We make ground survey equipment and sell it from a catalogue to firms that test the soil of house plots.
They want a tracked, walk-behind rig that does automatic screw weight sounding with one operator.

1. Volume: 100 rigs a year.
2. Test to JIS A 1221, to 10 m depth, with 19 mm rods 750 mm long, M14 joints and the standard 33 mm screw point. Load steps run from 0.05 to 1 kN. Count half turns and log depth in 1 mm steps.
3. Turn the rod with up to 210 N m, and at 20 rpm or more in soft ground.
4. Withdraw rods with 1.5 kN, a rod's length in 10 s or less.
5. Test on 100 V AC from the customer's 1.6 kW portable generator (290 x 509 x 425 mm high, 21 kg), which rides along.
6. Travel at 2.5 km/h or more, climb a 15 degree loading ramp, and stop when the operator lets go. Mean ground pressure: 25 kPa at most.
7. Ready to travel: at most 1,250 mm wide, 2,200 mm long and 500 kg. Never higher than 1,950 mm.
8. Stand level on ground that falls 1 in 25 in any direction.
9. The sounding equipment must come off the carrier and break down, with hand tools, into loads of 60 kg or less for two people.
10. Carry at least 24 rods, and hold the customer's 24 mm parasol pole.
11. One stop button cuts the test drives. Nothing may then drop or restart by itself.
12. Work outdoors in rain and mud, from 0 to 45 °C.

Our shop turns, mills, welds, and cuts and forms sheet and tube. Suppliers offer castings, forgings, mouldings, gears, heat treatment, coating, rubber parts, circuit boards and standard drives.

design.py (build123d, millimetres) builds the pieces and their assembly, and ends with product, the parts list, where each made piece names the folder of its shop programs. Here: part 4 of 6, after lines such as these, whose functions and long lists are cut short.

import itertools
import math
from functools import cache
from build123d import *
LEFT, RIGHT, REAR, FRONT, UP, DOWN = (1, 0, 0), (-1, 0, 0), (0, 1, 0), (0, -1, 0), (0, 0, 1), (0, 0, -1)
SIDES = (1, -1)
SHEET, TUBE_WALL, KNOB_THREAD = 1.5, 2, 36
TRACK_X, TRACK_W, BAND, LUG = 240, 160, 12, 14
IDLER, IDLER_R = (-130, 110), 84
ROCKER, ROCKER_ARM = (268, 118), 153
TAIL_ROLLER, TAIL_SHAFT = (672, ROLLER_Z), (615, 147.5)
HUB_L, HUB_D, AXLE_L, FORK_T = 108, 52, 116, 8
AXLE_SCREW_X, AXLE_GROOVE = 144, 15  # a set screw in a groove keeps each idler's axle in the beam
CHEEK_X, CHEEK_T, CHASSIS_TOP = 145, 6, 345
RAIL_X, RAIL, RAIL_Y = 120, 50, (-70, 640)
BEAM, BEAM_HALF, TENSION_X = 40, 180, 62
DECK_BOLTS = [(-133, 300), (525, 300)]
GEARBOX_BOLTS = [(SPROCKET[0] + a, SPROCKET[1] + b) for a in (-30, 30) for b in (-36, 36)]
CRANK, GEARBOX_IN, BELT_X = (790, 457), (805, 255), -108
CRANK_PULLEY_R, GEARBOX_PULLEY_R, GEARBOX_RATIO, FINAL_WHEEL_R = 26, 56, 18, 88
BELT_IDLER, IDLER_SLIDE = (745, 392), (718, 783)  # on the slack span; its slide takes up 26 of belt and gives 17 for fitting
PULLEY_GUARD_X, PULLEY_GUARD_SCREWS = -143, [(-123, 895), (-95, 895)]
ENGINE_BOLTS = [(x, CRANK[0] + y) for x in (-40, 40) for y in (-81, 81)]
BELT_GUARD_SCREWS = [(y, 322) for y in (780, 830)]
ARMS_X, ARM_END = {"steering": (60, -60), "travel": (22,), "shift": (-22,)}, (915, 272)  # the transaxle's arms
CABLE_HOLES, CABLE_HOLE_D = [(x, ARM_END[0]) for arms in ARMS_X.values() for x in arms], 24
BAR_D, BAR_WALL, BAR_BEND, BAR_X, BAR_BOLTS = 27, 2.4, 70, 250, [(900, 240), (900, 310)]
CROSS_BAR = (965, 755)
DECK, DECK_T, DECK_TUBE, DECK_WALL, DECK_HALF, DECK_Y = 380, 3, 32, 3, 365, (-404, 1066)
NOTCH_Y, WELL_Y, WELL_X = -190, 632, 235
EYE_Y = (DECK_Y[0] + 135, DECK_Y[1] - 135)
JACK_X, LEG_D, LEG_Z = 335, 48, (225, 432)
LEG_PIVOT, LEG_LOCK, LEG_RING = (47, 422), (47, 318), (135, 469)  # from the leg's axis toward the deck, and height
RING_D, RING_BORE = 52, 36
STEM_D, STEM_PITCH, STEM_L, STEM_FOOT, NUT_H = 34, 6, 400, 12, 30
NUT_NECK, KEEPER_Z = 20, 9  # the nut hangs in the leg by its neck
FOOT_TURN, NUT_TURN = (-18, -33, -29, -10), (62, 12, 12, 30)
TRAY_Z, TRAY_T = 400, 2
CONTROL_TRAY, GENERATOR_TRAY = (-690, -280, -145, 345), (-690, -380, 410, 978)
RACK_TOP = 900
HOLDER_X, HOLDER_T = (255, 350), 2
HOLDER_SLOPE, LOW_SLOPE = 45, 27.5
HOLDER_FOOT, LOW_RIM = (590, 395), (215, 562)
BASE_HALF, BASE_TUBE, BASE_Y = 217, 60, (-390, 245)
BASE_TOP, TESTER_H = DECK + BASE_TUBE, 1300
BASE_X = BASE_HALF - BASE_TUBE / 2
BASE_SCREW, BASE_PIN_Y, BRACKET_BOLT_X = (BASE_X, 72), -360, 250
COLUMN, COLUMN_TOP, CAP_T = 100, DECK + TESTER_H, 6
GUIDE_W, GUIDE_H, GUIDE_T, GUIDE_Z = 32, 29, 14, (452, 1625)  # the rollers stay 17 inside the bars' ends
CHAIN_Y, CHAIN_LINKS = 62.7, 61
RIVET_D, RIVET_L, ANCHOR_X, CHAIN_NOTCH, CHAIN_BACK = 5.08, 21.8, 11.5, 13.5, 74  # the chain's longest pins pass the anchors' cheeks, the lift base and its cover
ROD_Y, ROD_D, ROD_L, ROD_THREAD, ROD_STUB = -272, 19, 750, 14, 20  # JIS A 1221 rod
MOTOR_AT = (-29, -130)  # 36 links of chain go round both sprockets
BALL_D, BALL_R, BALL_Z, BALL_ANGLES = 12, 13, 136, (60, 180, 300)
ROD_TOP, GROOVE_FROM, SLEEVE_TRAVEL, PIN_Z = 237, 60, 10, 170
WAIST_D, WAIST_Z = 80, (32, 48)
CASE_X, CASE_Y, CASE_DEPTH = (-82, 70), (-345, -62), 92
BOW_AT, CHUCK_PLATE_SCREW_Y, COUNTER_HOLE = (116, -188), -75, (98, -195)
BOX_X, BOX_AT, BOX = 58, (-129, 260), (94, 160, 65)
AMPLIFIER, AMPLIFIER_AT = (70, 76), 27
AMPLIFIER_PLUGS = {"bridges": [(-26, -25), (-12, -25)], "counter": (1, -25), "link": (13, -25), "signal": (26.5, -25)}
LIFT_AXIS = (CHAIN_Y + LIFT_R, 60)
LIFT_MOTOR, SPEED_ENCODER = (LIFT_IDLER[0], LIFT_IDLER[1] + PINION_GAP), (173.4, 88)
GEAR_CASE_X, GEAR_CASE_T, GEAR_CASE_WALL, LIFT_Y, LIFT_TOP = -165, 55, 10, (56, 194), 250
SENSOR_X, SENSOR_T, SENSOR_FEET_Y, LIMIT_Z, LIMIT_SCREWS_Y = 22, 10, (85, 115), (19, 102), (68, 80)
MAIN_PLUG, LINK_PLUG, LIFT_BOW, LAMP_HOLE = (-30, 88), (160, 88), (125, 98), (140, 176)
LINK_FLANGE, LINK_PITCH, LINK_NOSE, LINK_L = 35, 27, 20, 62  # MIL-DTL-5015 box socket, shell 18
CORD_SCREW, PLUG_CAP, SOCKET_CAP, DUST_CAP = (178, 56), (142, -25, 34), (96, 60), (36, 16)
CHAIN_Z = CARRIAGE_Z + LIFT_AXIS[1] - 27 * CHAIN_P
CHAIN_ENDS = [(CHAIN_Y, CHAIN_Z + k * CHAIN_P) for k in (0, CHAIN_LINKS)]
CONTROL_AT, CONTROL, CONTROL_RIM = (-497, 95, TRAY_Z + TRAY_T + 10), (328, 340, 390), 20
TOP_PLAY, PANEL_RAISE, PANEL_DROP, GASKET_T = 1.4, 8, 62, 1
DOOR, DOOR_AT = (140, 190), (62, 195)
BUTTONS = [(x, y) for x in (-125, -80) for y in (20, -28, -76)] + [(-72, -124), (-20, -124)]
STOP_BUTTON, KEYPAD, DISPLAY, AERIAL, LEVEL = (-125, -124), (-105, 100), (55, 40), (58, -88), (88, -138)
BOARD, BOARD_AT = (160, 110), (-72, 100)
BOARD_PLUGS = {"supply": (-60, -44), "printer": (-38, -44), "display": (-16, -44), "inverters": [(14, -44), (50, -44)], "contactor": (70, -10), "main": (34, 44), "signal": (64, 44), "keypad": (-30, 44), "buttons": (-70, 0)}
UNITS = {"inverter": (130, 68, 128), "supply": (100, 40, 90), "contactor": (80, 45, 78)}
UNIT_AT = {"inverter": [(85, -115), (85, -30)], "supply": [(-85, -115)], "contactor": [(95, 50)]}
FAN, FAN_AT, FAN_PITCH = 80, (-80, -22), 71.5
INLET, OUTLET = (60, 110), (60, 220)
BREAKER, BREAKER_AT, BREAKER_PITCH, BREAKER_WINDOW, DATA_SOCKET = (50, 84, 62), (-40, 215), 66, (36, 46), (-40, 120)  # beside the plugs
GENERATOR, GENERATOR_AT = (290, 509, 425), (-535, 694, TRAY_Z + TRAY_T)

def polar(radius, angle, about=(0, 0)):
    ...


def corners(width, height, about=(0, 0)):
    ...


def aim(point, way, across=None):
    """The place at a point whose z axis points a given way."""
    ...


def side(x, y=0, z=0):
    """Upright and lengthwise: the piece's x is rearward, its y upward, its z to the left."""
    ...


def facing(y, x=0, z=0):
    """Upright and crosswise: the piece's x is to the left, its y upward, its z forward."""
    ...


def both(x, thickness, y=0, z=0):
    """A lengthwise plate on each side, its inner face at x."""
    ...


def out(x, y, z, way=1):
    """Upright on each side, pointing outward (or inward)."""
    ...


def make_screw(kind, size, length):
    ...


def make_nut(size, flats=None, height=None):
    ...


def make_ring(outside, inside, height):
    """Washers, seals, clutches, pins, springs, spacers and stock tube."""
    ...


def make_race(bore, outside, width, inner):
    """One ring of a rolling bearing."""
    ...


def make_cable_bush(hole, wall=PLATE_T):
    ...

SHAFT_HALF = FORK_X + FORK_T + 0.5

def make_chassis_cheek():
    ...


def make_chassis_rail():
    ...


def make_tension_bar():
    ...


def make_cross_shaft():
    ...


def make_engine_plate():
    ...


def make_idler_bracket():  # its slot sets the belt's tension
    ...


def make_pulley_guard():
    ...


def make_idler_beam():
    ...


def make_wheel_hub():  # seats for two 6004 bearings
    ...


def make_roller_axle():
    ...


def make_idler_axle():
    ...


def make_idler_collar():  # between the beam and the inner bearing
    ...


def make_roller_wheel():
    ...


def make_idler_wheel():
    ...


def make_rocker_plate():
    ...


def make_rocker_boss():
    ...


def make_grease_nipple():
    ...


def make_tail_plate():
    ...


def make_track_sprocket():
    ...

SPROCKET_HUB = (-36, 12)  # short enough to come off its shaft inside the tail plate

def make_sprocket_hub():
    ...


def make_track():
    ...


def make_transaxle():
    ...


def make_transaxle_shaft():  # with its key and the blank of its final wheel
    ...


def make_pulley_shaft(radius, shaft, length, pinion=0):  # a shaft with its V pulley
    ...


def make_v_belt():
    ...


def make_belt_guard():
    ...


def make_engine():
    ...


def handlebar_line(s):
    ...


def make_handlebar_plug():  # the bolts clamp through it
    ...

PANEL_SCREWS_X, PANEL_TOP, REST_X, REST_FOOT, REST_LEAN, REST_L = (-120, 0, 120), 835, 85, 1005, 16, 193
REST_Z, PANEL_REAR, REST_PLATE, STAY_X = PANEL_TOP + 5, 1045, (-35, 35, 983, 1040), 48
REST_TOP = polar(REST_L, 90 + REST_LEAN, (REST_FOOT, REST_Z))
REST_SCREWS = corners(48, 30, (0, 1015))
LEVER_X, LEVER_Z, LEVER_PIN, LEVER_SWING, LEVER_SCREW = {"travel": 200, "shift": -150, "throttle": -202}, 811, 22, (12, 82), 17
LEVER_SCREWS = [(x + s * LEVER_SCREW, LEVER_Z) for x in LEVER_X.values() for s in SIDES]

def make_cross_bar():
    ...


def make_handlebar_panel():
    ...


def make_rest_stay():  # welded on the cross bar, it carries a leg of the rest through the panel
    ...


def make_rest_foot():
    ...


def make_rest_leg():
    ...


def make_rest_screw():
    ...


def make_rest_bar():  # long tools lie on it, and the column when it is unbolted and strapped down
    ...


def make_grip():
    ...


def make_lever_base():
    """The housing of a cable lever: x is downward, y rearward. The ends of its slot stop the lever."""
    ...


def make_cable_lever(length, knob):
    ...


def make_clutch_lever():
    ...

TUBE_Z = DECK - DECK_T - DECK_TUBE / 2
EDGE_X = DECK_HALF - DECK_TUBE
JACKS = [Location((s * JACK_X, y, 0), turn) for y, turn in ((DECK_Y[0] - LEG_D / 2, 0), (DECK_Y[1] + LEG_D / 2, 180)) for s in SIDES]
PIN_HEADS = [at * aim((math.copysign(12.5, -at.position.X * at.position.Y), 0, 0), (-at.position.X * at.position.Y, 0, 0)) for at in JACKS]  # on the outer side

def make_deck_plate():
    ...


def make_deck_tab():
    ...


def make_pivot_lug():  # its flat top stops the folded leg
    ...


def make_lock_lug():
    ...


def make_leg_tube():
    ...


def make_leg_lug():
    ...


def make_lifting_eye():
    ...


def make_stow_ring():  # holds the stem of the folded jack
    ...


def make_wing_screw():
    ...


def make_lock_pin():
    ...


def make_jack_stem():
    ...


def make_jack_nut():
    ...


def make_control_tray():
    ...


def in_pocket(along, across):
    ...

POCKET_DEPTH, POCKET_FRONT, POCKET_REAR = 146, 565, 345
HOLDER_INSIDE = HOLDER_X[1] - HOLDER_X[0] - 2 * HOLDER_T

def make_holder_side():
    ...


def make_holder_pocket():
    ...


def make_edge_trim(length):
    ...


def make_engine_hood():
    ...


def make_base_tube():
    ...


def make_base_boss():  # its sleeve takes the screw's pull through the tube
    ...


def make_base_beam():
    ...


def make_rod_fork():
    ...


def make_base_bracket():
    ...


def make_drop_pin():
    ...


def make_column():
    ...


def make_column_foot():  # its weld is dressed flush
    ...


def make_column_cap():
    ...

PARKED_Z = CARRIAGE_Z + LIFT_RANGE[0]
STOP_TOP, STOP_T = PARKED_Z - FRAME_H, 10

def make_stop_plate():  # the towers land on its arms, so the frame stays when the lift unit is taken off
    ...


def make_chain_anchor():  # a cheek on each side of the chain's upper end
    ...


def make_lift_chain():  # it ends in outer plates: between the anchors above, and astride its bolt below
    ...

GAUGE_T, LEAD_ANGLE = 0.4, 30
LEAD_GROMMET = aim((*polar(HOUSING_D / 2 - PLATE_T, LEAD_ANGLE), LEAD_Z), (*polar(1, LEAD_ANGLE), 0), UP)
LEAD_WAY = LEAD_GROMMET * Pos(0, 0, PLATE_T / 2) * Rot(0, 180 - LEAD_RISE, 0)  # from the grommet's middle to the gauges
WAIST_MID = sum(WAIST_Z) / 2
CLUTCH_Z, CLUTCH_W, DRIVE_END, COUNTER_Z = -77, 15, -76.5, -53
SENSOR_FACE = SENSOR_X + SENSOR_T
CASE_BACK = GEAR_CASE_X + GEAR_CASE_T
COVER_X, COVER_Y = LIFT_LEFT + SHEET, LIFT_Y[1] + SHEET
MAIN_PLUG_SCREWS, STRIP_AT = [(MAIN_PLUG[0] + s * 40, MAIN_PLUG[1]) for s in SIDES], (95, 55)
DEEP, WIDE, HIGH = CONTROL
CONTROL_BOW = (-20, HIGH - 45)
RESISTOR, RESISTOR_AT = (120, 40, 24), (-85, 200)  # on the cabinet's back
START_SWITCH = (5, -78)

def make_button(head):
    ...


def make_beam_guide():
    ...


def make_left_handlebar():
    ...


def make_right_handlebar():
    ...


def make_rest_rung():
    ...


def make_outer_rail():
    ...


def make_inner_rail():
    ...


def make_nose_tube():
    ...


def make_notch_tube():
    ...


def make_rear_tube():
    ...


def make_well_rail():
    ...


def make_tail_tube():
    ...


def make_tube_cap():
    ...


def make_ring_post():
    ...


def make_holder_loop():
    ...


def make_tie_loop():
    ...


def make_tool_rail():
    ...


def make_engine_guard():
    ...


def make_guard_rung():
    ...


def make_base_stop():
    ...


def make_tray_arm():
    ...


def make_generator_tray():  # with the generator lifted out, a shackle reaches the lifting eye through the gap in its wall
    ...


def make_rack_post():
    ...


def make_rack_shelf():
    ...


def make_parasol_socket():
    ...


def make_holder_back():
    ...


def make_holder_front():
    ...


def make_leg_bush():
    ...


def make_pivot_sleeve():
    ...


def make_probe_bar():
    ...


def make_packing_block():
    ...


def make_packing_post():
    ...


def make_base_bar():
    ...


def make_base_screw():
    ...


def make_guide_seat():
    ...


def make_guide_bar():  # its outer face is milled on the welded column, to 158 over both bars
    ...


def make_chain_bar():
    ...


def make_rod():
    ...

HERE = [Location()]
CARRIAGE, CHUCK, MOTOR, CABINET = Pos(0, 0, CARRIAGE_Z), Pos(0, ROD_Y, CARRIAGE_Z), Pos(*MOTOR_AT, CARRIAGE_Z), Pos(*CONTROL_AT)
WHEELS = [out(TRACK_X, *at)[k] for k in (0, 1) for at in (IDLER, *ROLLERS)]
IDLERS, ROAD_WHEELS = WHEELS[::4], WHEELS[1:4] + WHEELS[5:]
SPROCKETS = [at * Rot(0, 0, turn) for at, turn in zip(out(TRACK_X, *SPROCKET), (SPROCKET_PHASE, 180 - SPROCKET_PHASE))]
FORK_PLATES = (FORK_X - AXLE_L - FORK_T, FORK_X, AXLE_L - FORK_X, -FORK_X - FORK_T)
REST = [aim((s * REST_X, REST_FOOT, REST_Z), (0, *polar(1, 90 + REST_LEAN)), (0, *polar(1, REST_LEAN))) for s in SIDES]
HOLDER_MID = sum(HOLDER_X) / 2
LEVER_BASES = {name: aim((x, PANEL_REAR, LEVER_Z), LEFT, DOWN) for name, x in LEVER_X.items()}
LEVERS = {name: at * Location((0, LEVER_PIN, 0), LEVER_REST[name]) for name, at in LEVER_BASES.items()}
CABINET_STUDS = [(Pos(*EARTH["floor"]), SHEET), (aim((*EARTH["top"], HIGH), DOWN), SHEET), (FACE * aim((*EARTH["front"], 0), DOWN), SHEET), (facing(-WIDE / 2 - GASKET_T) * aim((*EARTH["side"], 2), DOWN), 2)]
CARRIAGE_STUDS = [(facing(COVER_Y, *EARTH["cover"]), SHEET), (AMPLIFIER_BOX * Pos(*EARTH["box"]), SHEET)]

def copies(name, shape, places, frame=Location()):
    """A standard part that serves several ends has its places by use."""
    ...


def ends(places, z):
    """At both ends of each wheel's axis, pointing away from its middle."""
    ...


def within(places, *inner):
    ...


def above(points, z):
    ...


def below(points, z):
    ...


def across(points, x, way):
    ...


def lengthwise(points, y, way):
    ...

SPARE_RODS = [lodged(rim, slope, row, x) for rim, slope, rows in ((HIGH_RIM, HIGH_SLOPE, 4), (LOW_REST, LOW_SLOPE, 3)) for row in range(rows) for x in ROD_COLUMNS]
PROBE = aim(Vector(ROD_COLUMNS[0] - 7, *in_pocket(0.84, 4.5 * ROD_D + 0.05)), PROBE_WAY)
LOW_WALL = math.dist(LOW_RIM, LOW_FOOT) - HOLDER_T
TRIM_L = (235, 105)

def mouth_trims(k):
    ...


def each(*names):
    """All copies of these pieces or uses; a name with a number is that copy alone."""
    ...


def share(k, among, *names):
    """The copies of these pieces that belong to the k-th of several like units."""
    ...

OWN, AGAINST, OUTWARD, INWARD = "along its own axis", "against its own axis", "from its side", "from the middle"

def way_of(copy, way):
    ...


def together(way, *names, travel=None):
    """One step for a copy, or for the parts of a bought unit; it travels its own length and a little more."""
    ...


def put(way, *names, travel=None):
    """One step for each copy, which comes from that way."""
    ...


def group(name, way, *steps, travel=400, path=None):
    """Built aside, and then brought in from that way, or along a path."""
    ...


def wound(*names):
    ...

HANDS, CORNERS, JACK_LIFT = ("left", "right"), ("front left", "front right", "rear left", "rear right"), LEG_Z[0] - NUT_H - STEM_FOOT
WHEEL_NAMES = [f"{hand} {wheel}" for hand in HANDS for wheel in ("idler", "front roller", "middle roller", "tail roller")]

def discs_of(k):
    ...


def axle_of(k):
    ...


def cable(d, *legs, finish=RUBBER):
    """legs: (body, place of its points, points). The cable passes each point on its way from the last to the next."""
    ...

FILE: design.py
def cable_runs():
    world, carried, boxed = (lambda *p: ("frame", Location(), p)), (lambda *p: ("carriage", CARRIAGE, p)), (lambda *p: ("frame", CABINET, p))
    strip = lambda x: ((STRIP_AT[0] + x, 140, STRIP_AT[1]), (STRIP_AT[0] + x, LIFT_Y[1] - 22, STRIP_AT[1]))
    board = lambda x, y: ((BOARD_AT[0] + x, BOARD_AT[1] + y, 60), (BOARD_AT[0] + x, BOARD_AT[1] + y, 10))
    top = lambda name, k, x=0: [(UNIT_AT[name][k][0] + x, UNIT_AT[name][k][1], UNITS[name][2] + SHEET + z) for z in (0, 30)]
    hook, straps = CONTROL_AT[2] + CONTROL_BOW[1] + 6, [CONTROL_AT[1] + s * (WIDE / 2 + 26) for s in SIDES]
    amplifier = lambda x, y: [(out_x, BOX_AT[0] + x, BOX_AT[1] + AMPLIFIER_AT + y - drop) for out_x, drop in ((94, 32), (90, 8), (BOX_X + 10, 0))]
    stud = lambda studs, k: [tuple((studs[k][0] * Pos(0, 0, z)).position) for z in (7, 32)]
    earth = lambda leg: cable(3.5, leg, finish="#8fb52a plastic")
    floor = stud(CABINET_STUDS, 0)
    breaker = lambda x, z: [(BREAKER_AT[0] + x, WIDE / 2 - SHEET - BREAKER[2] - y, BREAKER_AT[1] + z) for y in (0, 22)]
    arm = lambda x: ((1.3 * x, ARM_END[0] + 15, 440), (x, ARM_END[0], 370), (x, *ARM_END))
    lever = lambda name: ((LEVER_X[name], PANEL_REAR + 3, LEVER_Z - 16), (LEVER_X[name], PANEL_REAR + 1, LEVER_Z - 45))
    return [
        cable(20, boxed((OUTLET[0], WIDE / 2 + 70, OUTLET[1]), (OUTLET[0] + 2, WIDE / 2 + 80, OUTLET[1])), world((-370, 392, 620), (-270, 370, 520), (-170, 305, 410), (-30, 255, 392), (110, 285, 392), (200, 345, 450), (200, 410, 570), (130, 520, 690), (20, 600, 840)), carried((MAIN_PLUG[0], 520, MAIN_PLUG[1] - 40), (MAIN_PLUG[0], 390, MAIN_PLUG[1]), (MAIN_PLUG[0], COVER_Y + 152, MAIN_PLUG[1]))),
        cable(11, world((-580, 442, 602), (-578, 420, 600), (-520, 385, 555)), boxed((INLET[0] - 4, WIDE / 2 + 75, INLET[1] + 2), (INLET[0], WIDE / 2 + 55, INLET[1]))),
        cable(18, carried((LINK_PLUG[0], LIFT_Y[0] - LINK_L, LINK_PLUG[1]), (158, -22, 88), (130, -78, 102), (95, -103, 142), (92, -105, 154))),
        cable(1.2, carried((LINK_PLUG[0], LIFT_Y[0] - 50, LINK_PLUG[1] - 16), (152, -12, 64), (*PLUG_CAP[:2], PLUG_CAP[2] + DUST_CAP[1]))),
        cable(1.2, carried((CORD_SCREW[0], LIFT_Y[0] - 2, CORD_SCREW[1]), (192, 50, 76), (200, 70, 108), (203, 90, 100), (COVER_X + DUST_CAP[1] - 1, SOCKET_CAP[0], SOCKET_CAP[1] + DUST_CAP[0] / 2))),
        cable(3.5, ("carriage", CHUCK * LEAD_WAY, [(0, 0, z) for z in (26.5, 12)]), ("carriage", CHUCK * LEAD_GROMMET, [(0, 0, z) for z in (2, 15)]), carried((76, -215, 60), (86, -175, 110), (92, -159, 165), (92, -159, 195), *amplifier(*AMPLIFIER_PLUGS["bridges"][0]))),
        cable(3.5, carried(*[(MOTOR_AT[0] + r, MOTOR_AT[1], WAIST_MID) for r in (WAIST_D / 2 + GAUGE_T, 60, 74)], (85, -135, 80), (94, -139, 160), (94, -139, 195), *amplifier(*AMPLIFIER_PLUGS["bridges"][1]))),
        cable(3, carried((CASE_X[1] + 10, ROD_Y, COUNTER_Z), (94, ROD_Y + 10, COUNTER_Z), (98, -215, -40), (*COUNTER_HOLE, -8), (*COUNTER_HOLE, 16), (98, -172, 110), (96, -159, 165), (96, -159, 195), *amplifier(*AMPLIFIER_PLUGS["counter"]))),
        cable(6, carried((92, -105, 160), (92, -105, 195), (82, -122, 224), (BOX_X, -129, 228))),
        cable(4, carried((92, -100, 160), (92, -100, 195), *amplifier(*AMPLIFIER_PLUGS["link"]))),
        cable(7, carried((19, 215, 170), (42, 220, 160), (50, 230, 122), (40, 211, 100), (40, 178, 100), (60, 148, 80), *strip(-22))),
        cable(10, carried((MAIN_PLUG[0], COVER_Y - 14, MAIN_PLUG[1]), (MAIN_PLUG[0] + 4, 162, MAIN_PLUG[1] - 2), (15, 150, 62), *strip(-28))),
        cable(8, carried((LINK_PLUG[0], LIFT_Y[0] + 10, LINK_PLUG[1]), (LINK_PLUG[0], 90, LINK_PLUG[1]), *strip(36))),
        cable(4, carried((CASE_BACK + 34, *SPEED_ENCODER), (-62, 168, 76), (-40, 162, 45), (40, 150, 30), *strip(-12))),
        cable(4, carried((62, LIFT_AXIS[0] + 21, LIFT_AXIS[1]), (80, 118, 58), *strip(0))),
        *[cable(3, carried((SENSOR_FACE + 5, 87, z), (42, 104, z), (80, 118, z), *strip(x))) for z, x in zip(LIMIT_Z, (10, 18))],
        cable(5, carried(*[(*LAMP_HOLE, z) for z in (-150, -20, 20)], (138, 158, 42), (125, 150, 55), (122, LIFT_Y[1] - 22, STRIP_AT[1]))),
        cable(8, boxed((INLET[0], WIDE / 2 - 10, INLET[1]), (INLET[0] + 2, 135, INLET[1] + 2), (45, 90, 150), (5, 72, 182), *breaker(10, -28)[::-1])),
        cable(6, boxed(*breaker(12, 28), (30, 62, 215), *top("contactor", 0, 15)[::-1])),
        cable(5, boxed(*breaker(-4, 28), (-45, 0, 205), *top("supply", 0, 30)[::-1])),
        *[cable(6, boxed(*top("contactor", 0, -10 + 12 * k), (85, 20, 175), *top("inverter", k, 20)[::-1])) for k in (0, 1)],
        *[cable(7, boxed(*top("inverter", k, -20), (60, 40, 215 + 10 * k), (OUTLET[0], 130, OUTLET[1] - 5 + 10 * k), (OUTLET[0], WIDE / 2 - 12, OUTLET[1] - 5 + 10 * k))) for k in (0, 1)],
        *[cable(4, boxed(*top("inverter", k, -35), (0, 40, 130), *board(*BOARD_PLUGS["inverters"][k]))) for k in (0, 1)],
        cable(5, boxed(*top("supply", 0), (-100, 0, 110), *board(*BOARD_PLUGS["supply"]))),
        cable(5, boxed(*top("inverter", 1, 45), (124, -90, 170), (118, -128, 190), (DEEP / 2 - 28, RESISTOR_AT[0] - RESISTOR[0] / 2 + 7, RESISTOR_AT[1]), (DEEP / 2 - SHEET - RESISTOR[2] + 12, RESISTOR_AT[0] - RESISTOR[0] / 2 + 7, RESISTOR_AT[1]))),
        cable(3, boxed((*START_SWITCH, HIGH - 26), (*START_SWITCH, HIGH - 62), (-56, 70, 290), *board(BOARD_PLUGS["buttons"][0], 12))),
        cable(3, boxed(*top("supply", 0, -20), (-112, -70, 80), (FAN_AT[0] - 32, FAN_AT[1] - 30, 26))),
        earth(boxed((INLET[0] - 8, WIDE / 2 - 10, INLET[1]), (INLET[0] - 12, 140, INLET[1] - 4), *floor[::-1])),
        earth(boxed(*floor, (38, 135, 150), (OUTLET[0] + 9, 135, OUTLET[1] - 8), (OUTLET[0] + 9, WIDE / 2 - 12, OUTLET[1] - 4))),
        earth(boxed(*floor, (30, 80, 150), (100, -80, 280), *stud(CABINET_STUDS, 1)[::-1])),
        earth(boxed(*floor, (0, 120, 70), (-90, 100, 70), *stud(CABINET_STUDS, 2)[::-1])),
        earth(boxed(*floor, (26, 80, 160), (35, -80, 250), *stud(CABINET_STUDS, 3)[::-1])),
        earth(carried((MAIN_PLUG[0] + 15, COVER_Y - 14, MAIN_PLUG[1]), (MAIN_PLUG[0] + 18, 162, MAIN_PLUG[1] - 8), *stud(CARRIAGE_STUDS, 0)[::-1])),
        earth(carried(*stud(CARRIAGE_STUDS, 0), (90, 140, 26), (LINK_PLUG[0], 100, LINK_PLUG[1] - 12), (LINK_PLUG[0], LIFT_Y[0] + 10, LINK_PLUG[1] - 7))),
        earth(carried((92, -110, 160), (92, -110, 195), (94, -135, 212), *stud(CARRIAGE_STUDS, 1)[::-1])),
        cable(4, boxed(*top("contactor", 0, -20), (20, 70, 100), *board(*BOARD_PLUGS["contactor"]))),
        cable(8, boxed((OUTLET[0] - 9, WIDE / 2 - 12, OUTLET[1]), (OUTLET[0] - 14, 130, OUTLET[1] - 4), (0, 130, 150), *board(*BOARD_PLUGS["main"]))),
        cable(5, boxed((*DISPLAY, HIGH - 30), (*DISPLAY, HIGH - 70), (-30, 80, 200), *board(*BOARD_PLUGS["display"]))),
        cable(4, boxed((DISPLAY[0] - 30, DISPLAY[1] + 50, HIGH - 29), (DISPLAY[0] - 30, DISPLAY[1] + 50, HIGH - 65), (5, 95, 170), (DATA_SOCKET[0], 125, DATA_SOCKET[1]), (DATA_SOCKET[0], WIDE / 2 - 16, DATA_SOCKET[1]))),
        cable(3, boxed((*AERIAL, HIGH), (*AERIAL, HIGH - 40), (DISPLAY[0], DISPLAY[1] - 90, HIGH - 62), (DISPLAY[0], DISPLAY[1] - 60, HIGH - 48), (DISPLAY[0], DISPLAY[1] - 60, HIGH - 29))),
        # the screened pairs for load and torque: to the conduit, from the link socket straight to the main plug, and on from the cabinet's socket
        cable(4, carried((87, -105, 160), (87, -105, 195), *amplifier(*AMPLIFIER_PLUGS["signal"]))),
        cable(4, carried((LINK_PLUG[0] - 7, LIFT_Y[0] + 10, LINK_PLUG[1] + 4), (LINK_PLUG[0] - 10, 100, LINK_PLUG[1] + 8), (90, 146, 110), (0, 150, 108), (MAIN_PLUG[0] - 15, 162, MAIN_PLUG[1] + 6), (MAIN_PLUG[0] - 15, COVER_Y - 14, MAIN_PLUG[1] + 4))),
        cable(4, boxed((OUTLET[0] - 4, WIDE / 2 - 12, OUTLET[1] - 10), (OUTLET[0] - 8, 132, OUTLET[1] - 16), (12, 140, 130), *board(*BOARD_PLUGS["signal"]))),
        cable(3, boxed((*KEYPAD, HIGH), (*KEYPAD, HIGH - 40), *board(*BOARD_PLUGS["keypad"]))),
        cable(5, boxed((SHEET - DEEP / 2 - PANEL_RAISE + 62, -DOOR_AT[0], DOOR_AT[1]), (-80, -DOOR_AT[0] + 8, DOOR_AT[1] - 4), (-80, 20, 130), *board(*BOARD_PLUGS["printer"]))),
        *[cable(3, boxed((x, y, HIGH - 42), (x, y, HIGH - 62), (-70 + k, 70, 290), *board(BOARD_PLUGS["buttons"][0], 2 * k - 9))) for k, (x, y) in enumerate(BUTTONS + [STOP_BUTTON])],
        # Bowden cables: steering clutches; main clutch and brake; forward and reverse; throttle. Then the lead that earths the ignition.
        *[cable(5, world((s * BAR_X, 1050, 770), (s * BAR_X, 1020, 755), (s * 200, 960, 600), *arm(x))) for s, x in zip(SIDES, ARMS_X["steering"])],
        *[cable(5, world(*lever(name), (0.5 * LEVER_X[name], 985, 600), *arm(*ARMS_X[name]))) for name in ("travel", "shift")],
        cable(5, world(*lever("throttle"), (-160, 980, 660), (-100, 890, 590), (-60, 805, 545), (-30, 800, 540))),
        cable(4, world((0, PANEL_REAR - 42, LEVER_Z), (0, PANEL_REAR - 56, LEVER_Z - 15), (10, 992, 720), (80, 960, 520), (95, 915, CRANK[1] + 5), (95, CRANK[0] + 100, CRANK[1]))),
        *[cable(10, world((CONTROL_TRAY[0] + 6, y, TRAY_Z + 66), (CONTROL_AT[0] + CONTROL_BOW[0] - 30, y, hook - 30), (CONTROL_AT[0] + CONTROL_BOW[0], y, hook), (CONTROL_AT[0] + CONTROL_BOW[0] + 30, y, hook - 30), (CONTROL_TRAY[1] - 6, y, TRAY_Z + 66))) for y in straps],
        *[cable(10, world(*[(x + s * out_x, y, z) for x, s in zip(GENERATOR_TRAY[:2], (-1, 1)) for out_x, z in ((7, TRAY_Z + 10), (7, RACK_TOP - 40), (7, RACK_TOP + 22), (-16, RACK_TOP + 42), (-70, RACK_TOP + 40))[::-s]])) for y in (500, 830)],
    ]


def wheel_group(k, way):
    hub, axle, outer = f"Wheel hub-{k + 1}", axle_of(k), share(k, 8, "Wheel bearing outer")
    bearings = [step for ring, race in zip(outer, axle[1:]) for step in together(way_of(ring, OWN), ring, race)]
    return group(WHEEL_NAMES[k], way, put(UP, hub), put(OWN, *discs_of(k), axle[0]), bearings)


def bearing(way, name, k=1):
    return together(way, f"{name} outer-{k}", f"{name} inner-{k}")


def earthing(k, names=("Earth stud", "Earth lug", "Earth nut")):
    stud, lug, nut = (each(name)[k - 1] for name in names)
    return put(AGAINST, stud) + put(OWN, lug, nut)

def assembly_order():
    carried = ("Carriage stud", "Carriage lug", "Carriage earth nut")
    outward = dict(zip((0, 1), (LEFT, RIGHT)))
    sprockets = [group(f"{HANDS[k]} sprocket", outward[k], put(UP, f"Sprocket hub-{k + 1}"), put(OWN, f"Track sprocket-{k + 1}")) for k in (0, 1)]
    crawler = [
        group("chassis", UP, put(UP, "Chassis rail-1"), put(RIGHT, "Tension bar", "Chassis rail-2"), put(LEFT, "Cross shaft"), put(OUTWARD, "Chassis cheek"), put(OUTWARD, "Tail plate-1", "Tail plate-2", "Tail plate-3", "Tail plate-4"), put(UP, "Engine plate", "Idler bracket")),
        together(RIGHT, "Belt idler", "Belt idler sleeve"), put(OWN, "Belt idler bolt", "Belt idler nut"),
        together(UP, "Engine", "Engine shaft"), put(OWN, "Engine screw"),
        group("final drive", DOWN, together(UP, "Transaxle", "Transaxle input", "Transaxle shaft"), *sprockets, put(OWN, "Sprocket washer", "Sprocket screw")), put(OWN, "Transaxle screw"), wound("Engine belt"), put(RIGHT, "Belt guard", "Belt guard screw"),
        put(REAR, "Pulley guard"), put(OWN, "Pulley guard screw", "Control grommet"),
        *[wheel_group(4 * k + 3, DOWN) + put(OWN, *share(3 * k + 2, 6, "Roller screw")) for k in (0, 1)],
        *[group(f"{HANDS[k]} rocker", outward[k], group(f"{HANDS[k]} rocker frame", UP, put(UP, f"Rocker boss-{k + 1}"), put(OUTWARD, *share(k, 2, "Rocker plate"))), put(UP, f"Grease nipple-{k + 1}"), *[wheel_group(4 * k + w, DOWN) + put(OWN, *share(3 * k + w - 1, 6, "Roller screw")) for w in (1, 2)]) for k in (0, 1)],
        put(OWN, "Rocker washer", "Rocker screw"),
        put(OWN, "Tension screw"), put(FRONT, "Tension nut-1", "Tension nut-2"), group("idler beam", FRONT, put(UP, "Idler beam"), put(REAR, "Beam guide")), put(FRONT, "Tension nut-3", "Tension nut-4"),
        put(OWN, "Idler collar"), *[wheel_group(4 * k, outward[k]) for k in (0, 1)], put(OWN, "Idler washer", "Idler screw", "Axle set screw"), wound("Track"),
    ]
    deck = [
        group(
            "deck", UP,
            put(UP, "Outer rail-1", "Rear tube", "Outer rail-2", "Nose tube", "Inner rail", "Notch tube", "Well rail", "Tail tube"), put(AGAINST, "Tube cap"), put(DOWN, "Deck tab", "Lock lug", "Tie loop"),
            put(UP, "Deck plate"), put(DOWN, "Base nut", "Bracket nut"), put(OUTWARD, "Lifting eye"), put(UP, "Pivot lug", "Ring post", "Stow ring", "Tool rail", "Engine guard", "Base stop", "Tray arm"), put(FRONT, "Guard rung"), put(UP, "Engine hood"),
            put(UP, "Controller tray", "Generator tray", "Rack post", "Rack shelf", "Parasol socket"), put(UP, "Holder side-1"), put(LEFT, "Holder pocket", "Holder back", "Holder front", "Holder side-2"), put(OWN, "Holder loop"),
        ),
        put(OWN, "Deck bolt", "Deck nut", "Wing screw"), put(UP, "Long trim"), put((0, -1, 1), "Short trim", "Rim trim"),
        group("handlebar", REAR, put(UP, "Cross bar"), put(OUTWARD, "Left handlebar", "Right handlebar"), put(DOWN, "Handlebar plug"), put(REAR, "Rest stay")), put(OWN, "Handlebar bolt", "Handlebar nut"), put(REAR, "Clutch lever", "Hand grip"),
        group("handlebar panel", UP, put(UP, "Handlebar panel"), *[together(REAR, f"{name} housing", f"{name} lever") for name in map(str.title, LEVER_X)], put(OWN, "Lever screw", "Lever nut", "Engine switch"), put(OWN, "Engine switch nut", travel=44)), put(OWN, "Panel screw"),
        group("column rest", UP, put(UP, "Rest bar"), put(DOWN, "Rest leg", "Rest foot"), put(FRONT, "Rest rung")), put(OWN, "Rest foot screw", "Rest nut", "Rest screw"), put(OUTWARD, "Pivot sleeve"),
        *[group(f"{CORNERS[k]} leg", FRONT if k < 2 else REAR, put(UP, f"Leg tube-{k + 1}"), put(DOWN, f"Leg bush-{k + 1}", travel=170), put(REAR if k < 2 else FRONT, *share(k, 4, "Leg lug", "Keeper nut"))) for k in range(4)],
        put(OWN, "Leg bolt", "Leg nut", "Lock pin"), *[group(f"{CORNERS[k]} jack", DOWN, put(UP, f"Jack stem-{k + 1}", f"Jack nut-{k + 1}")) for k in range(4)], put(OWN, "Keeper screw"),
    ]
    gear_train = [
        put(UP, "Gear case"), together(LEFT, "Lift motor", "Lift rotor"), together(LEFT, "Reducer", "Reducer input", "Reducer output"), together(LEFT, "Speed encoder", "Encoder shaft"),
        put(RIGHT, "Lift motor screw", "Reducer screw", "Speed encoder screw", "Encoder pulley"), put(OWN, "Pulley screw"),
        group("pinion", RIGHT, put(UP, "Pinion"), put(LEFT, "Motor pulley")), wound("Encoder belt"), put(RIGHT, "Pinion washer", "Pinion screw", "Idler pin"),
        group("clutch gear", RIGHT, put(UP, "Clutch gear"), put(RIGHT, "Lift clutch-2", "Lift clutch-1"), put(LEFT, "Transmission shaft"), put(OWN, "Input key")),
        group("idler gear", RIGHT, put(UP, "Idler gear"), bearing(RIGHT, "Idler bearing"), bearing(LEFT, "Idler bearing", 2)), put(RIGHT, "Idler spacer"),
        group("gear lid", RIGHT, put(UP, "Gear lid"), put(RIGHT, "Lift handle-1"), put(OWN, "Lid handle screw"), bearing(LEFT, "Lid bearing")), put(OWN, "Gear lid screw"),
        put(OWN, "Case sheet", "Case sheet screw", "Cover seal"), put(LEFT, "Bearing bracket", "Spigot screw", "Lift sprocket"), put(OWN, "Lift hub screw"), put(LEFT, "Encoder stub", "Stub screw"),
        group("sensor plate", LEFT, put(UP, "Sensor plate"), put(LEFT, "Limit switch", "Limit switch screw")),
        together(LEFT, "Depth encoder", "Depth encoder rotor"), put(OWN, "Depth encoder screw", "Depth rotor screw"),
        group("lift base", DOWN, put(UP, "Lift base"), put(DOWN, "Lift hook"), put(UP, "Base grommet")), put(OWN, "Gear case screw", "Bearing bracket screw", "Sensor plate screw"),
        group(
            "lift cover", LEFT,
            put(UP, "Lift cover", "Cover front"), put(DOWN, "Cover wall"), earthing(1, carried),
            put(OWN, "Main plug", "Main plug screw", "Main plug nut", "Terminal strip", "Strip screw", "Link socket", "Link screw", "Link nut", "Link plug", "Cord screw", "Lift handle-2", "Cover handle screw", "Cover grommet", "Hood washer"),
        ),
        put(OWN, "Lift cover screw"), put(LEFT, "Fan hood"), put(OWN, "Hood screw"), put(LEFT, "Plug cap", "Socket cap"),
    ]
    spindle = [
        put(UP, "Chuck housing"), put(OWN, "Cell grommet"), put(DOWN, "Lower seal"), bearing(UP, "Roller bearing"), put(UP, "Bearing shim", "Stop ring", "Wave washer"), bearing(UP, "Thrust bearing"), bearing(UP, "Thrust bearing", 2),
        put(UP, "Pressure plate", "Bearing spacer"), group("gauged cell", UP, put(UP, "Load cell", "Cell gauge")),
        put(DOWN, "Chuck shaft"), bearing(UP, "Roller bearing", 2), put(UP, "Housing cap", "Cap screw", "Upper seal", "Bearing nut", "Sleeve spring"), put(OWN, "Sleeve key", "Chuck ball"),
        put(UP, "Release sleeve", "Retainer"), put(OWN, "Retainer pin"), put(UP, "Retainer ring"),
    ]
    chuck_unit = [
        put(UP, "Chuck plate", "Plate grommet"), group("spindle", UP, *spindle), put(OWN, "Housing screw"),
        group("rotation motor", UP, put(UP, "Torque tube"), *[put((*polar(1, 90 * k), 0), f"Shear gauge-{k + 1}", travel=40) for k in range(4)], [{"put": ["Gauge seal-1"], "in_place": "poured"}], put(UP, "Motor plate", "Motor plate screw"), together(UP, "Gearmotor", "Gearmotor shaft"), put(UP, "Gearmotor screw")), put(OWN, "Torque tube screw", "Sprocket key"),
        put(DOWN, "Chuck sprocket", travel=100), put(OWN, "Hub screw"),
        group("drive sprocket", DOWN, put(UP, "Drive sprocket", "Drive bush"), put(DOWN, "Chuck clutch-2", "Chuck clutch-1")), put(DOWN, "Drive washer", "Drive screw"), wound("Drive chain"),
        put(UP, "Chuck handle"), put(OWN, "Chuck handle screw"),
        group("chain case", DOWN, put(UP, "Chain case"), put(UP, "Counter nut", travel=60)), put(OWN, "Chain case screw", "Turn counter"),
        group("guard", FRONT, put(UP, "Guard foot-1", "Guard hoop"), put(DOWN, "Guard foot-2"), put(FRONT, "Side guard", "Guard bar")), put(OWN, "Guard screw"),
        group("amplifier", LEFT, put(UP, "Amplifier box"), put(REAR, "Amplifier side-1"), put(FRONT, "Amplifier side-2"), earthing(2, carried), put(RIGHT, "Amplifier standoff"), put(LEFT, "Amplifier board", "Amplifier screw"), put(OWN, "Conduit gland", "Gland nut", "Box grommet")),
        put(LEFT, "Box screw", "Amplifier gasket", "Amplifier lid"), put(OWN, "Amplifier lid screw"),
    ]
    tester = [
        group("base", UP, put(UP, "Base beam"), put(OUTWARD, "Base tube"), put(UP, "Base bar", "Base boss"), put(DOWN, "Rod fork")),
        group("column", UP, put(UP, "Column", "Column cap"), put(DOWN, "Column foot"), put(OUTWARD, "Guide seat", "Guide bar"), put(REAR, "Chain bar", "Chain anchor", "Stop plate", "Limit dog")),
        put(OWN, "Column bolt"), put(OUTWARD, "Column shoe"), put(OWN, "Shoe screw"), group("chain bolt", UP, put(UP, "Chain bolt"), put(DOWN, "Chain bolt nut-1", travel=40), travel=60), put(DOWN, "Chain bolt nut-2"),
        put(REAR, "Lift chain", "Chain spacer"), put(OWN, "Chain pin", "Chain bolt pin", "Chain pin nut"),
        group(
            "carriage", UP,
            group("carriage frame", UP, put(UP, "Front beam"), *[group(f"{HANDS[k]} side", outward[k], put(UP, f"Tower-{k + 1}"), put(outward[1 - k], *share(k, 2, "Roller block")), put(UP, f"Tower cap-{k + 1}"), put(outward[k], f"Side beam-{k + 1}")) for k in (0, 1)], put(REAR, "Rear beam")),
            put(INWARD, "Pad shim", "Guide pad", travel=45), [{"put": [roller], "path": [tuple(Vector(way_of(roller, INWARD)) * 90), (0, 0, 400)]} for roller in each("Guide roller")], put(OUTWARD, "Roller nut"), travel=900,
        ),
        put(LEFT, "Column handle"), put(UP, "Handle screw"),
        group("lift unit", REAR, *gear_train, path=[(0, 20, 0), (0, 0, 10), (0, 380, 0)]), put(OWN, "Hook screw"), put(DOWN, "Work lamp", "Lamp screw"),
        group("chuck unit", UP, *chuck_unit), put(UP, "Chuck plate screw", "Clamp block", "Clamp screw"),
        *[group(f"weight {k + 1}", way, put(UP, weight), put(way, *share(k, 3, "Weight grip")), put(OWN, *screws)) for k, (weight, way, screws) in enumerate((("Side weight-1", LEFT, share(0, 2, "Side grip screw")), ("Side weight-2", RIGHT, share(1, 2, "Side grip screw")), ("Front weight-1", FRONT, each("Front grip screw"))))],
        put(OWN, "Weight screw"),
    ]
    controller = [
        group("cabinet", UP, put(UP, "Cabinet floor"), put(REAR, "Rear shell"), put(FRONT, "Front shell")), put(DOWN, "Board standoff"), earthing(1),
        put(UP, "Inverter", "Power supply", "Contactor", "Fan", "Control board", "Board screw"), put(OWN, "Unit screw", "Cabinet foot", "Mains inlet", "Inlet nut", "Cable socket", "Socket nut"),
        put(FRONT, "Breaker"), put(OWN, "Breaker boot", "Breaker screw", "Data socket"), put(OWN, "Data socket nut", travel=60), put(OWN, "Cabinet handle", "Cabinet handle screw"), put(UP, "Top seal"),
        put(OWN, "Braking resistor", "Resistor screw", "Louvre vent", "Vent screw", "Lid bumper"),
        group("side cover", FRONT, put(UP, "Side cover"), put(REAR, "Side gasket"), earthing(4)), put(OWN, "Side cover screw"),
        group("top panel", UP, put(UP, "Cabinet top"), put(REAR, "Top end-1"), put(FRONT, "Top end-2"), earthing(2), put(OWN, "Green button", "Pink button", "Yellow button", "Stop button", "Button nut", "Start switch", "Start switch nut", "Keypad", "Display gasket", "Display", "Display screw", "Aerial", "Level")),
        put(OWN, "Lid latch", "Latch screw", "Top screw", "Lid hinge", "Lid stud"),
        group("controller lid", REAR, put(UP, "Cabinet lid"), put(RIGHT, "Lid leaf"), put(OWN, "Lid leaf screw", "Lid leaf nut", "Lid keeper", "Lid keeper screw")),
        group("front panel", RIGHT, put(UP, "Cabinet front"), put(LEFT, "Front gasket"), earthing(3), put(OWN, "Printer door"), *[together(RIGHT, f"Door hinge-{k}", f"Door leaf-{k}") for k in (1, 2)], put(OWN, "Hinge screw", "Door screw", "Door pull", "Pull screw", "Door nut", "Printer", "Printer screw")), put(OWN, "Front screw"),
    ]
    released = {"Release sleeve-1": (0, 0, -SLEEVE_TRAVEL), **{f"Chuck ball-{k + 1}": (*polar(2.7, angle), 0) for k, angle in enumerate(BALL_ANGLES)}}
    site = [
        group("tester", UP, *tester), put(UP, "Base screw"), put(UP, "Base bracket", travel=120), put(UP, "Bracket screw", "Drop pin"), group("controller", UP, *controller),
        [{"put": each("Generator", "Generator end"), "path": [[0, 0, 58], [-400, 0, 0]]}],
        put(UP, "Packing block", "Packing post"), put(AGAINST, "Spare rod"), put(OWN, "Probe bar"),
        [{**put(UP, "Rod", travel=800)[0], "aside": released}], put(UP, "Rod cap"), put(DOWN, "Lead rod", "Ground plate", "Screw point"),
    ]
    return [step for part in crawler + deck + site for step in part]


if __name__ == "__main__":
    assembly = Compound(children=[
        *copies("Chassis cheek", make_chassis_cheek(), both(CHEEK_X, CHEEK_T)),  # Chassis cheek
        *copies("Chassis rail", make_chassis_rail(), lengthwise([(s * RAIL_X, IDLER[1]) for s in SIDES], RAIL_Y[0], REAR)),  # Chassis rail
        *copies("Tension bar", make_tension_bar(), [facing(RAIL_Y[0] + 20, z=IDLER[1])]),  # Tension bar
        *copies("Cross shaft", make_cross_shaft(), [side(0, *ROCKER), side(0, *TAIL_SHAFT)]),  # Cross shaft
        *copies("Tail plate", make_tail_plate(), [side(x, *TAIL_SHAFT) for x in FORK_PLATES]),  # Tail plate
        *copies("Engine plate", make_engine_plate(), [Pos(0, 0, CHASSIS_TOP)]),  # Engine plate
        *copies("Idler bracket", make_idler_bracket(), [side(BELT_X + 16)]),  # Idler bracket
        *copies("Idler beam", make_idler_beam(), [side(0, *IDLER)]),  # Idler beam
        *copies("Beam guide", make_beam_guide(), lengthwise([(s * RAIL_X, IDLER[1]) for s in SIDES], IDLER[0] + BEAM / 2, REAR)),  # Beam guide
        *copies("Tension screw", make_screw("set", 16, 150), lengthwise([(s * TENSION_X, IDLER[1]) for s in SIDES], RAIL_Y[0] - 130, FRONT)),  # Tension screw
        *copies("Tension nut", make_nut(16), [aim((s * TENSION_X, IDLER[0] + k * BEAM / 2, IDLER[1]), (0, k, 0)) for k in SIDES for s in SIDES]),  # Tension nut
        *copies("Wheel hub", make_wheel_hub(), WHEELS),  # Wheel hub
        *copies("Idler wheel", make_idler_wheel(), ends(IDLERS, 26)),  # Idler wheel
        *copies("Roller wheel", make_roller_wheel(), ends(ROAD_WHEELS, 26)),  # Roller wheel
        *copies("Wheel bearing outer", make_race(20, 42, 12, False), ends(WHEELS, HUB_L / 2 - 12)),  # Wheel bearing outer
        *copies("Wheel bearing inner", make_race(20, 42, 12, True), ends(WHEELS, HUB_L / 2 - 12)),  # Wheel bearing inner
        *copies("Idler axle", make_idler_axle(), IDLERS),  # Idler axle
        *copies("Idler collar", make_idler_collar(), out(BEAM_HALF, *IDLER)),  # Idler collar
        *copies("Idler washer", make_ring(26, 10.5, 3), within(IDLERS, Pos(0, 0, HUB_L / 2))),  # Idler washer
        *copies("Idler screw", make_screw("hex", 10, 20), within(IDLERS, Pos(0, 0, HUB_L / 2 + 3))),  # Idler screw
        *copies("Roller axle", make_roller_axle(), ROAD_WHEELS),  # Roller axle
        *copies("Axle set screw", make_screw("set", 8, 12), lengthwise([(s * AXLE_SCREW_X, IDLER[1]) for s in SIDES], IDLER[0] - AXLE_GROOVE / 2 - 12, FRONT)),  # Axle set screw
        *copies("Roller screw", make_screw("hex", 12, 25), ends(ROAD_WHEELS, AXLE_L / 2 + FORK_T)),  # Roller screw
        *copies("Rocker plate", make_rocker_plate(), [side(x, *ROCKER) for x in FORK_PLATES]),  # Rocker plate
        *copies("Rocker boss", make_rocker_boss(), out(CHEEK_X + CHEEK_T + 1, *ROCKER)),  # Rocker boss
        *copies("Grease nipple", make_grease_nipple(), above([(s * TRACK_X, ROCKER[0]) for s in SIDES], ROCKER[1] + 19)),  # Grease nipple
        *copies("Rocker washer", make_ring(37, 13, 3), out(SHAFT_HALF, *ROCKER)),  # Rocker washer
        *copies("Rocker screw", make_screw("hex", 12, 25), out(SHAFT_HALF + 3, *ROCKER)),  # Rocker screw
        *copies("Engine", make_engine(), [Pos(0, 0, CHASSIS_TOP + 6)]),  # Engine
        *copies("Engine shaft", make_pulley_shaft(CRANK_PULLEY_R, 18, 92.8), [side(BELT_X, *CRANK)]),  # Engine shaft
        *copies("Engine screw", make_screw("hex", 8, 16), below(ENGINE_BOLTS, CHASSIS_TOP)),  # Engine screw
        *copies("Transaxle", make_transaxle(), HERE),  # Transaxle
        *copies("Transaxle input", make_pulley_shaft(GEARBOX_PULLEY_R, 17, 137.8, 22), [side(BELT_X, *GEARBOX_IN)]),  # Transaxle input
        *copies("Transaxle shaft", make_transaxle_shaft(), SPROCKETS),  # Transaxle shaft
        *copies("Transaxle screw", make_screw("hex", 10, 20), [at for y, z in GEARBOX_BOLTS for at in out(CHEEK_X + CHEEK_T, y, z)]),  # Transaxle screw
        *copies("Engine belt", make_v_belt(), [side(BELT_X)]),  # Engine belt
        *copies("Belt idler", make_ring(2 * CRANK_PULLEY_R, 22.1, 18), [side(BELT_X - 9, *BELT_IDLER)]),  # Belt idler
        *copies("Belt idler sleeve", make_ring(22, 10.2, 25), [side(BELT_X - 9, *BELT_IDLER)]),  # Belt idler sleeve
        *copies("Belt idler bolt", make_screw("hex", 10, 40), across([BELT_IDLER], BELT_X - 9, RIGHT)),  # Belt idler bolt
        *copies("Belt idler nut", make_nut(10), across([BELT_IDLER], BELT_X + 22, LEFT)),  # Belt idler nut
        *copies("Pulley guard", make_pulley_guard(), [side(PULLEY_GUARD_X)]),  # Pulley guard
        *copies("Control grommet", make_cable_bush(CABLE_HOLE_D, 6), above(CABLE_HOLES, CHASSIS_TOP)),  # Control grommet
        *copies("Belt guard", make_belt_guard(), [side(-CHEEK_X - CHEEK_T - SHEET)]),  # Belt guard
        *copies("Belt guard screw", make_screw("pan", 6, 8), {"Belt guard screw": across(BELT_GUARD_SCREWS, -CHEEK_X - CHEEK_T - SHEET, RIGHT), "Pulley guard screw": below(PULLEY_GUARD_SCREWS, CHASSIS_TOP - SHEET)}),  # Belt guard screw
        *copies("Track sprocket", make_track_sprocket(), within(SPROCKETS, Pos(0, 0, -7.5))),  # Track sprocket
        *copies("Sprocket hub", make_sprocket_hub(), SPROCKETS),  # Sprocket hub
        *copies("Sprocket washer", make_ring(30, 10.5, 2.5), within(SPROCKETS, Pos(0, 0, SPROCKET_HUB[1]))),  # Sprocket washer
        *copies("Sprocket screw", make_screw("hex", 10, 20), within(SPROCKETS, Pos(0, 0, SPROCKET_HUB[1] + 2.5))),  # Sprocket screw
        *copies("Track", make_track(), [side(s * TRACK_X) for s in SIDES]),  # Track
        *copies("Left handlebar", make_left_handlebar(), HERE),  # Left handlebar
        *copies("Right handlebar", make_right_handlebar(), HERE),  # Right handlebar
        *copies("Cross bar", make_cross_bar(), [side(0, *CROSS_BAR)]),  # Cross bar
        *copies("Handlebar bolt", make_screw("hex", 8, 45), [at for y, z in BAR_BOLTS for at in out(CHEEK_X + CHEEK_T + BAR_D, y, z)]),  # Handlebar bolt
        *copies("Handlebar nut", make_nut(8), [at for y, z in BAR_BOLTS for at in out(CHEEK_X, y, z, -1)]),  # Handlebar nut
        *copies("Clutch lever", make_clutch_lever(), [aim((s * BAR_X, 1064, 810), REAR, RIGHT) for s in SIDES]),  # Clutch lever
        *copies("Hand grip", make_grip(), [aim((s * BAR_X, 1095, 810), REAR) for s in SIDES]),  # Hand grip
        *copies("Handlebar plug", make_handlebar_plug(), [Pos(handlebar_line(s)[0]) for s in SIDES]),  # Handlebar plug
        *copies("Handlebar panel", make_handlebar_panel(), [side(0)]),  # Handlebar panel
        *copies("Rest leg", make_rest_leg(), within(REST, Pos(0, 0, -10))),  # Rest leg
        *copies("Rest rung", make_rest_rung(), [side(12.5 - REST_X, *polar(85, 90 + REST_LEAN, (REST_FOOT, REST_Z)))]),  # Rest rung
        *copies("Rest bar", make_rest_bar(), [facing(REST_TOP[0], z=REST_TOP[1])]),  # Rest bar
        *copies("Rest screw", make_rest_screw(), [Pos(115, REST_TOP[0], REST_TOP[1] + 20)]),  # Rest screw
        *copies("Rest nut", make_nut(10), [Pos(115, REST_TOP[0], REST_TOP[1] + 5)]),  # Rest nut
        *copies("Panel screw", make_screw("pan", 6, 8), lengthwise([(x, CROSS_BAR[1]) for x in PANEL_SCREWS_X], CROSS_BAR[0] - BAR_D / 2 - 2, FRONT)),  # Panel screw
        *copies("Travel housing", make_lever_base(), [LEVER_BASES["travel"]]),  # Travel housing
        *copies("Travel lever", make_cable_lever(165, 18), [LEVERS["travel"]]),  # Travel lever
        *copies("Shift housing", make_lever_base(), [LEVER_BASES["shift"]]),  # Shift housing
        *copies("Shift lever", make_cable_lever(120, 26), [LEVERS["shift"]]),  # Shift lever
        *copies("Throttle housing", make_lever_base(), [LEVER_BASES["throttle"]]),  # Throttle housing
        *copies("Throttle lever", make_cable_lever(75, 18), [LEVERS["throttle"]]),  # Throttle lever
        *copies("Lever screw", make_screw("cap", 5, 12), lengthwise(LEVER_SCREWS, PANEL_REAR + 4, REAR)),  # Lever screw
        *copies("Lever nut", make_nut(5, 8, 4.7), lengthwise(LEVER_SCREWS, PANEL_REAR - 2, FRONT)),  # Lever nut
        *copies("Engine switch", make_button(40), lengthwise([(0, LEVER_Z)], PANEL_REAR, REAR)),  # Engine switch
        *copies("Engine switch nut", make_nut(22, 27, 5), lengthwise([(0, LEVER_Z)], PANEL_REAR - 2, FRONT)),  # Engine switch nut
        *copies("Rest stay", make_rest_stay(), [Pos(s * REST_X, 0, 0) for s in SIDES]),  # Rest stay
        *copies("Rest foot", make_rest_foot(), [Pos(s * REST_X, 0, PANEL_TOP) for s in SIDES]),  # Rest foot
        *copies("Rest foot screw", make_screw("cap", 6, 16), [Pos(s * REST_X + x, y, REST_Z) for s in SIDES for x, y in REST_SCREWS]),  # Rest foot screw
        *copies("Deck plate", make_deck_plate(), [Pos(0, 0, DECK - DECK_T)]),  # Deck plate
        *copies("Outer rail", make_outer_rail(), lengthwise([(s * (EDGE_X + DECK_TUBE / 2), TUBE_Z) for s in SIDES], DECK_Y[0], REAR)),  # Outer rail
        *copies("Inner rail", make_inner_rail(), lengthwise([(s * (CHEEK_X + DECK_TUBE / 2), TUBE_Z) for s in SIDES], DECK_Y[0] + DECK_TUBE, REAR)),  # Inner rail
        *copies("Nose tube", make_nose_tube(), out(CHEEK_X, DECK_Y[0] + DECK_TUBE / 2, TUBE_Z)),  # Nose tube
        *copies("Notch tube", make_notch_tube(), [side(-CHEEK_X, NOTCH_Y + DECK_TUBE / 2, TUBE_Z)]),  # Notch tube
        *copies("Rear tube", make_rear_tube(), [side(-EDGE_X, WELL_Y - DECK_TUBE / 2, TUBE_Z)]),  # Rear tube
        *copies("Well rail", make_well_rail(), lengthwise([(s * (WELL_X + DECK_TUBE / 2), TUBE_Z) for s in SIDES], WELL_Y, REAR)),  # Well rail
        *copies("Tail tube", make_tail_tube(), out(WELL_X, DECK_Y[1] - DECK_TUBE / 2, TUBE_Z)),  # Tail tube
        *copies("Tube cap", make_tube_cap(), [aim((s * (EDGE_X + DECK_TUBE / 2), y, TUBE_Z), way) for y, way in zip(DECK_Y, (REAR, FRONT)) for s in SIDES] + out(CHEEK_X, DECK_Y[0] + DECK_TUBE / 2, TUBE_Z) + out(WELL_X, DECK_Y[1] - DECK_TUBE / 2, TUBE_Z)),  # Tube cap
        *copies("Deck tab", make_deck_tab(), [at for y, z in DECK_BOLTS for at in both(CHEEK_X - 6, 6, y, z)]),  # Deck tab
        *copies("Pivot lug", make_pivot_lug(), within(JACKS, side(-6, *LEG_PIVOT))),  # Pivot lug
        *copies("Lock lug", make_lock_lug(), within(JACKS, side(-6, *LEG_LOCK))),  # Lock lug
        *copies("Ring post", make_ring_post(), within(JACKS, facing(LEG_RING[0] + 5, z=(LEG_RING[1] - RING_D / 2 + DECK) / 2))),  # Ring post
        *copies("Stow ring", make_stow_ring(), within(JACKS, aim((0, *LEG_RING), REAR, UP))),  # Stow ring
        *copies("Lifting eye", make_lifting_eye(), [at for y in EYE_Y for at in both(DECK_HALF, 10, y, 427)]),  # Lifting eye
        *copies("Tie loop", make_tie_loop(), below([(s * (EDGE_X + DECK_TUBE / 2), DECK_Y[0] + 105) for s in SIDES], CHASSIS_TOP)),  # Tie loop
        *copies("Tool rail", make_tool_rail(), [Location((x, -20, DECK), 90) for x in (265, 335)]),  # Tool rail
        *copies("Engine guard", make_engine_guard(), [Pos(0, 606, DECK)]),  # Engine guard
        *copies("Guard rung", make_guard_rung(), [side(-224, 606, 470)]),  # Guard rung
        *copies("Engine hood", make_engine_hood(), [side(-WELL_X)]),  # Engine hood
        *copies("Base stop", make_base_stop(), [facing(BASE_Y[1] + 5, s * BASE_X, DECK + 32) for s in SIDES]),  # Base stop
        *copies("Base nut", make_nut(12), below([(s * BASE_X, BASE_SCREW[1]) for s in SIDES], DECK - DECK_T)),  # Base nut
        *copies("Bracket nut", make_nut(8), below([(s * BRACKET_BOLT_X, BASE_PIN_Y) for s in SIDES], DECK - DECK_T)),  # Bracket nut
        *copies("Tray arm", make_tray_arm(), [side(-680, y, DECK + 10) for y in (-90, 290, 480, 840)]),  # Tray arm
        *copies("Controller tray", make_control_tray(), [Pos(0, 0, TRAY_Z)]),  # Controller tray
        *copies("Generator tray", make_generator_tray(), [Pos(0, 0, TRAY_Z)]),  # Generator tray
        *copies("Rack post", make_rack_post(), above(corners(286, 544, GENERATOR_AT), TRAY_Z + TRAY_T)),  # Rack post
        *copies("Rack shelf", make_rack_shelf(), [Pos(0, 0, RACK_TOP)]),  # Rack shelf
        *copies("Parasol socket", make_parasol_socket(), [Pos(-625, 455, RACK_TOP + TRAY_T)]),  # Parasol socket
        *copies("Holder side", make_holder_side(), [side(HOLDER_X[0]), side(HOLDER_X[1] - HOLDER_T)]),  # Holder side
        *copies("Holder pocket", make_holder_pocket(), [side(HOLDER_X[0] + HOLDER_T, *HOLDER_FOOT) * Rot(0, 0, 90 - HOLDER_SLOPE)]),  # Holder pocket
        *copies("Holder back", make_holder_back(), [aim((HOLDER_MID, *in_pocket(POCKET_REAR / 2, POCKET_DEPTH)), (0, 1, 1))]),  # Holder back
        *copies("Holder front", make_holder_front(), [aim((HOLDER_MID, *polar(LOW_WALL / 2, -45, LOW_RIM)), (0, -1, -1))]),  # Holder front
        *copies("Holder loop", make_holder_loop(), [aim((HOLDER_MID, *in_pocket(POCKET_FRONT - 80, -HOLDER_T)), (0, -1, -1), (0, -1, 1))]),  # Holder loop
        *copies("Long trim", make_edge_trim(TRIM_L[0]), mouth_trims(0)),  # Long trim
        *copies("Short trim", make_edge_trim(TRIM_L[1]), mouth_trims(1)),  # Short trim
        *copies("Rim trim", make_edge_trim(HOLDER_INSIDE - 1), [aim((HOLDER_X[0] + HOLDER_T + 0.5, *rim), LEFT, (0, 1, 1)) for rim in (in_pocket(POCKET_FRONT, -1), polar(1, 225, LOW_RIM))]),  # Rim trim
        *copies("Deck bolt", make_screw("hex", 10, 25), [at for y, z in DECK_BOLTS for at in out(CHEEK_X + CHEEK_T, y, z)]),  # Deck bolt
        *copies("Deck nut", make_nut(10), [at for y, z in DECK_BOLTS for at in out(CHEEK_X - 6, y, z, -1)]),  # Deck nut
        *copies("Wing screw", make_wing_screw(), within(JACKS, Pos(0, LEG_RING[0], LEG_RING[1] + 30))),  # Wing screw
        *copies("Leg tube", make_leg_tube(), within(JACKS, Pos(0, 0, LEG_Z[0]))),  # Leg tube
        *copies("Keeper screw", make_screw("cap", 6, 10), within(JACKS, aim((0, LEG_D / 2 + 5, LEG_Z[0] + KEEPER_Z), REAR))),  # Keeper screw
        *copies("Keeper nut", make_nut(6, 10, 5), within(JACKS, aim((0, LEG_D / 2, LEG_Z[0] + KEEPER_Z), REAR))),  # Keeper nut
        *copies("Leg bush", make_leg_bush(), within(JACKS, Pos(0, 0, LEG_Z[0] + NUT_NECK + 6))),  # Leg bush
        *copies("Leg lug", make_leg_lug(), within(JACKS, *both(6.5, 6, *LEG_PIVOT), *both(6.5, 6, *LEG_LOCK))),  # Leg lug
        *copies("Pivot sleeve", make_pivot_sleeve(), within(JACKS, side(-6.5, *LEG_PIVOT))),  # Pivot sleeve
        *copies("Leg bolt", make_screw("hex", 12, 45), within(JACKS, side(12.5, *LEG_PIVOT))),  # Leg bolt
        *copies("Leg nut", make_nut(12, 18, 14.4), within(JACKS, aim((-12.5, *LEG_PIVOT), RIGHT))),  # Leg nut
        *copies("Lock pin", make_lock_pin(), [Pos(*Plane(jack).y_dir * LEG_LOCK[0]) * Pos(0, 0, LEG_LOCK[1]) * head for jack, head in zip(JACKS, PIN_HEADS)]),  # Lock pin
        *copies("Jack stem", make_jack_stem(), [at * Rot(0, 0, turn) for at, turn in zip(JACKS, FOOT_TURN)]),  # Jack stem
        *copies("Jack nut", make_jack_nut(), [at * Location((0, 0, LEG_Z[0] - NUT_H), turn) for at, turn in zip(JACKS, NUT_TURN)]),  # Jack nut
        *copies("Spare rod", make_rod(), SPARE_RODS),  # Spare rod
        *copies("Probe bar", make_probe_bar(), [PROBE]),  # Probe bar
        *copies("Packing block", make_packing_block(), [Pos(-42, 445, DECK)]),  # Packing block
        *copies("Packing post", make_packing_post(), [Pos(x, 455, DECK) for x in (92, 195)]),  # Packing post

        *copies("Base tube", make_base_tube(), lengthwise([(s * BASE_X, DECK + BASE_TUBE / 2) for s in SIDES], BASE_Y[0], REAR)),  # Base tube
        *copies("Base beam", make_base_beam(), [Pos(0, 0, BASE_TOP) * Rot(0, 180, 0)]),  # Base beam
        *copies("Base bar", make_base_bar(), [side(BASE_TUBE - BASE_HALF, ROD_Y + 35, BASE_TOP - 15)]),  # Base bar
        *copies("Rod fork", make_rod_fork(), [Pos(0, ROD_Y, BASE_TOP - 35)]),  # Rod fork
        *copies("Base boss", make_base_boss(), above([(s * BASE_X, BASE_SCREW[1]) for s in SIDES], BASE_TOP)),  # Base boss
        *copies("Base screw", make_base_screw(), above([(s * BASE_X, BASE_SCREW[1]) for s in SIDES], BASE_TOP + 14)),  # Base screw
        *copies("Base bracket", make_base_bracket(), [Location((0, BASE_PIN_Y, DECK), turn) for turn in (0, 180)]),  # Base bracket
        *copies("Bracket screw", make_wing_screw(), above([(s * BRACKET_BOLT_X, BASE_PIN_Y) for s in SIDES], DECK + 5)),  # Bracket screw
        *copies("Drop pin", make_drop_pin(), above([(s * BASE_X, BASE_PIN_Y) for s in SIDES], BASE_TOP + 5)),  # Drop pin
        *copies("Column", make_column(), [Pos(0, 0, BASE_TOP)]),  # Column
        *copies("Column foot", make_column_foot(), [Pos(0, 0, BASE_TOP)]),  # Column foot
        *copies("Column cap", make_column_cap(), [Pos(0, 0, COLUMN_TOP - CAP_T)]),  # Column cap
        *copies("Guide seat", make_guide_seat(), [Pos(s * (COLUMN + GUIDE_H - GUIDE_T) / 2, 0, GUIDE_Z[0]) for s in SIDES]),  # Guide seat
        *copies("Guide bar", make_guide_bar(), [Rot(0, 0, turn) * Pos(COLUMN / 2 + GUIDE_H - GUIDE_T / 2, 0, GUIDE_Z[0]) for turn in (0, 180)]),  # Guide bar
        *copies("Chain bar", make_chain_bar(), [Pos(0, COLUMN / 2 + 2.5, PARKED_Z + 6)]),  # Chain bar
        *copies("Chain anchor", make_chain_anchor(), both(ANCHOR_X, 8, *CHAIN_ENDS[1])),  # Chain anchor
        *copies("Stop plate", make_stop_plate(), [Pos(0, 0, STOP_TOP - STOP_T)]),  # Stop plate
        *copies("Lift chain", make_lift_chain(), [side(0, CHAIN_Y, CHAIN_Z)]),  # Lift chain
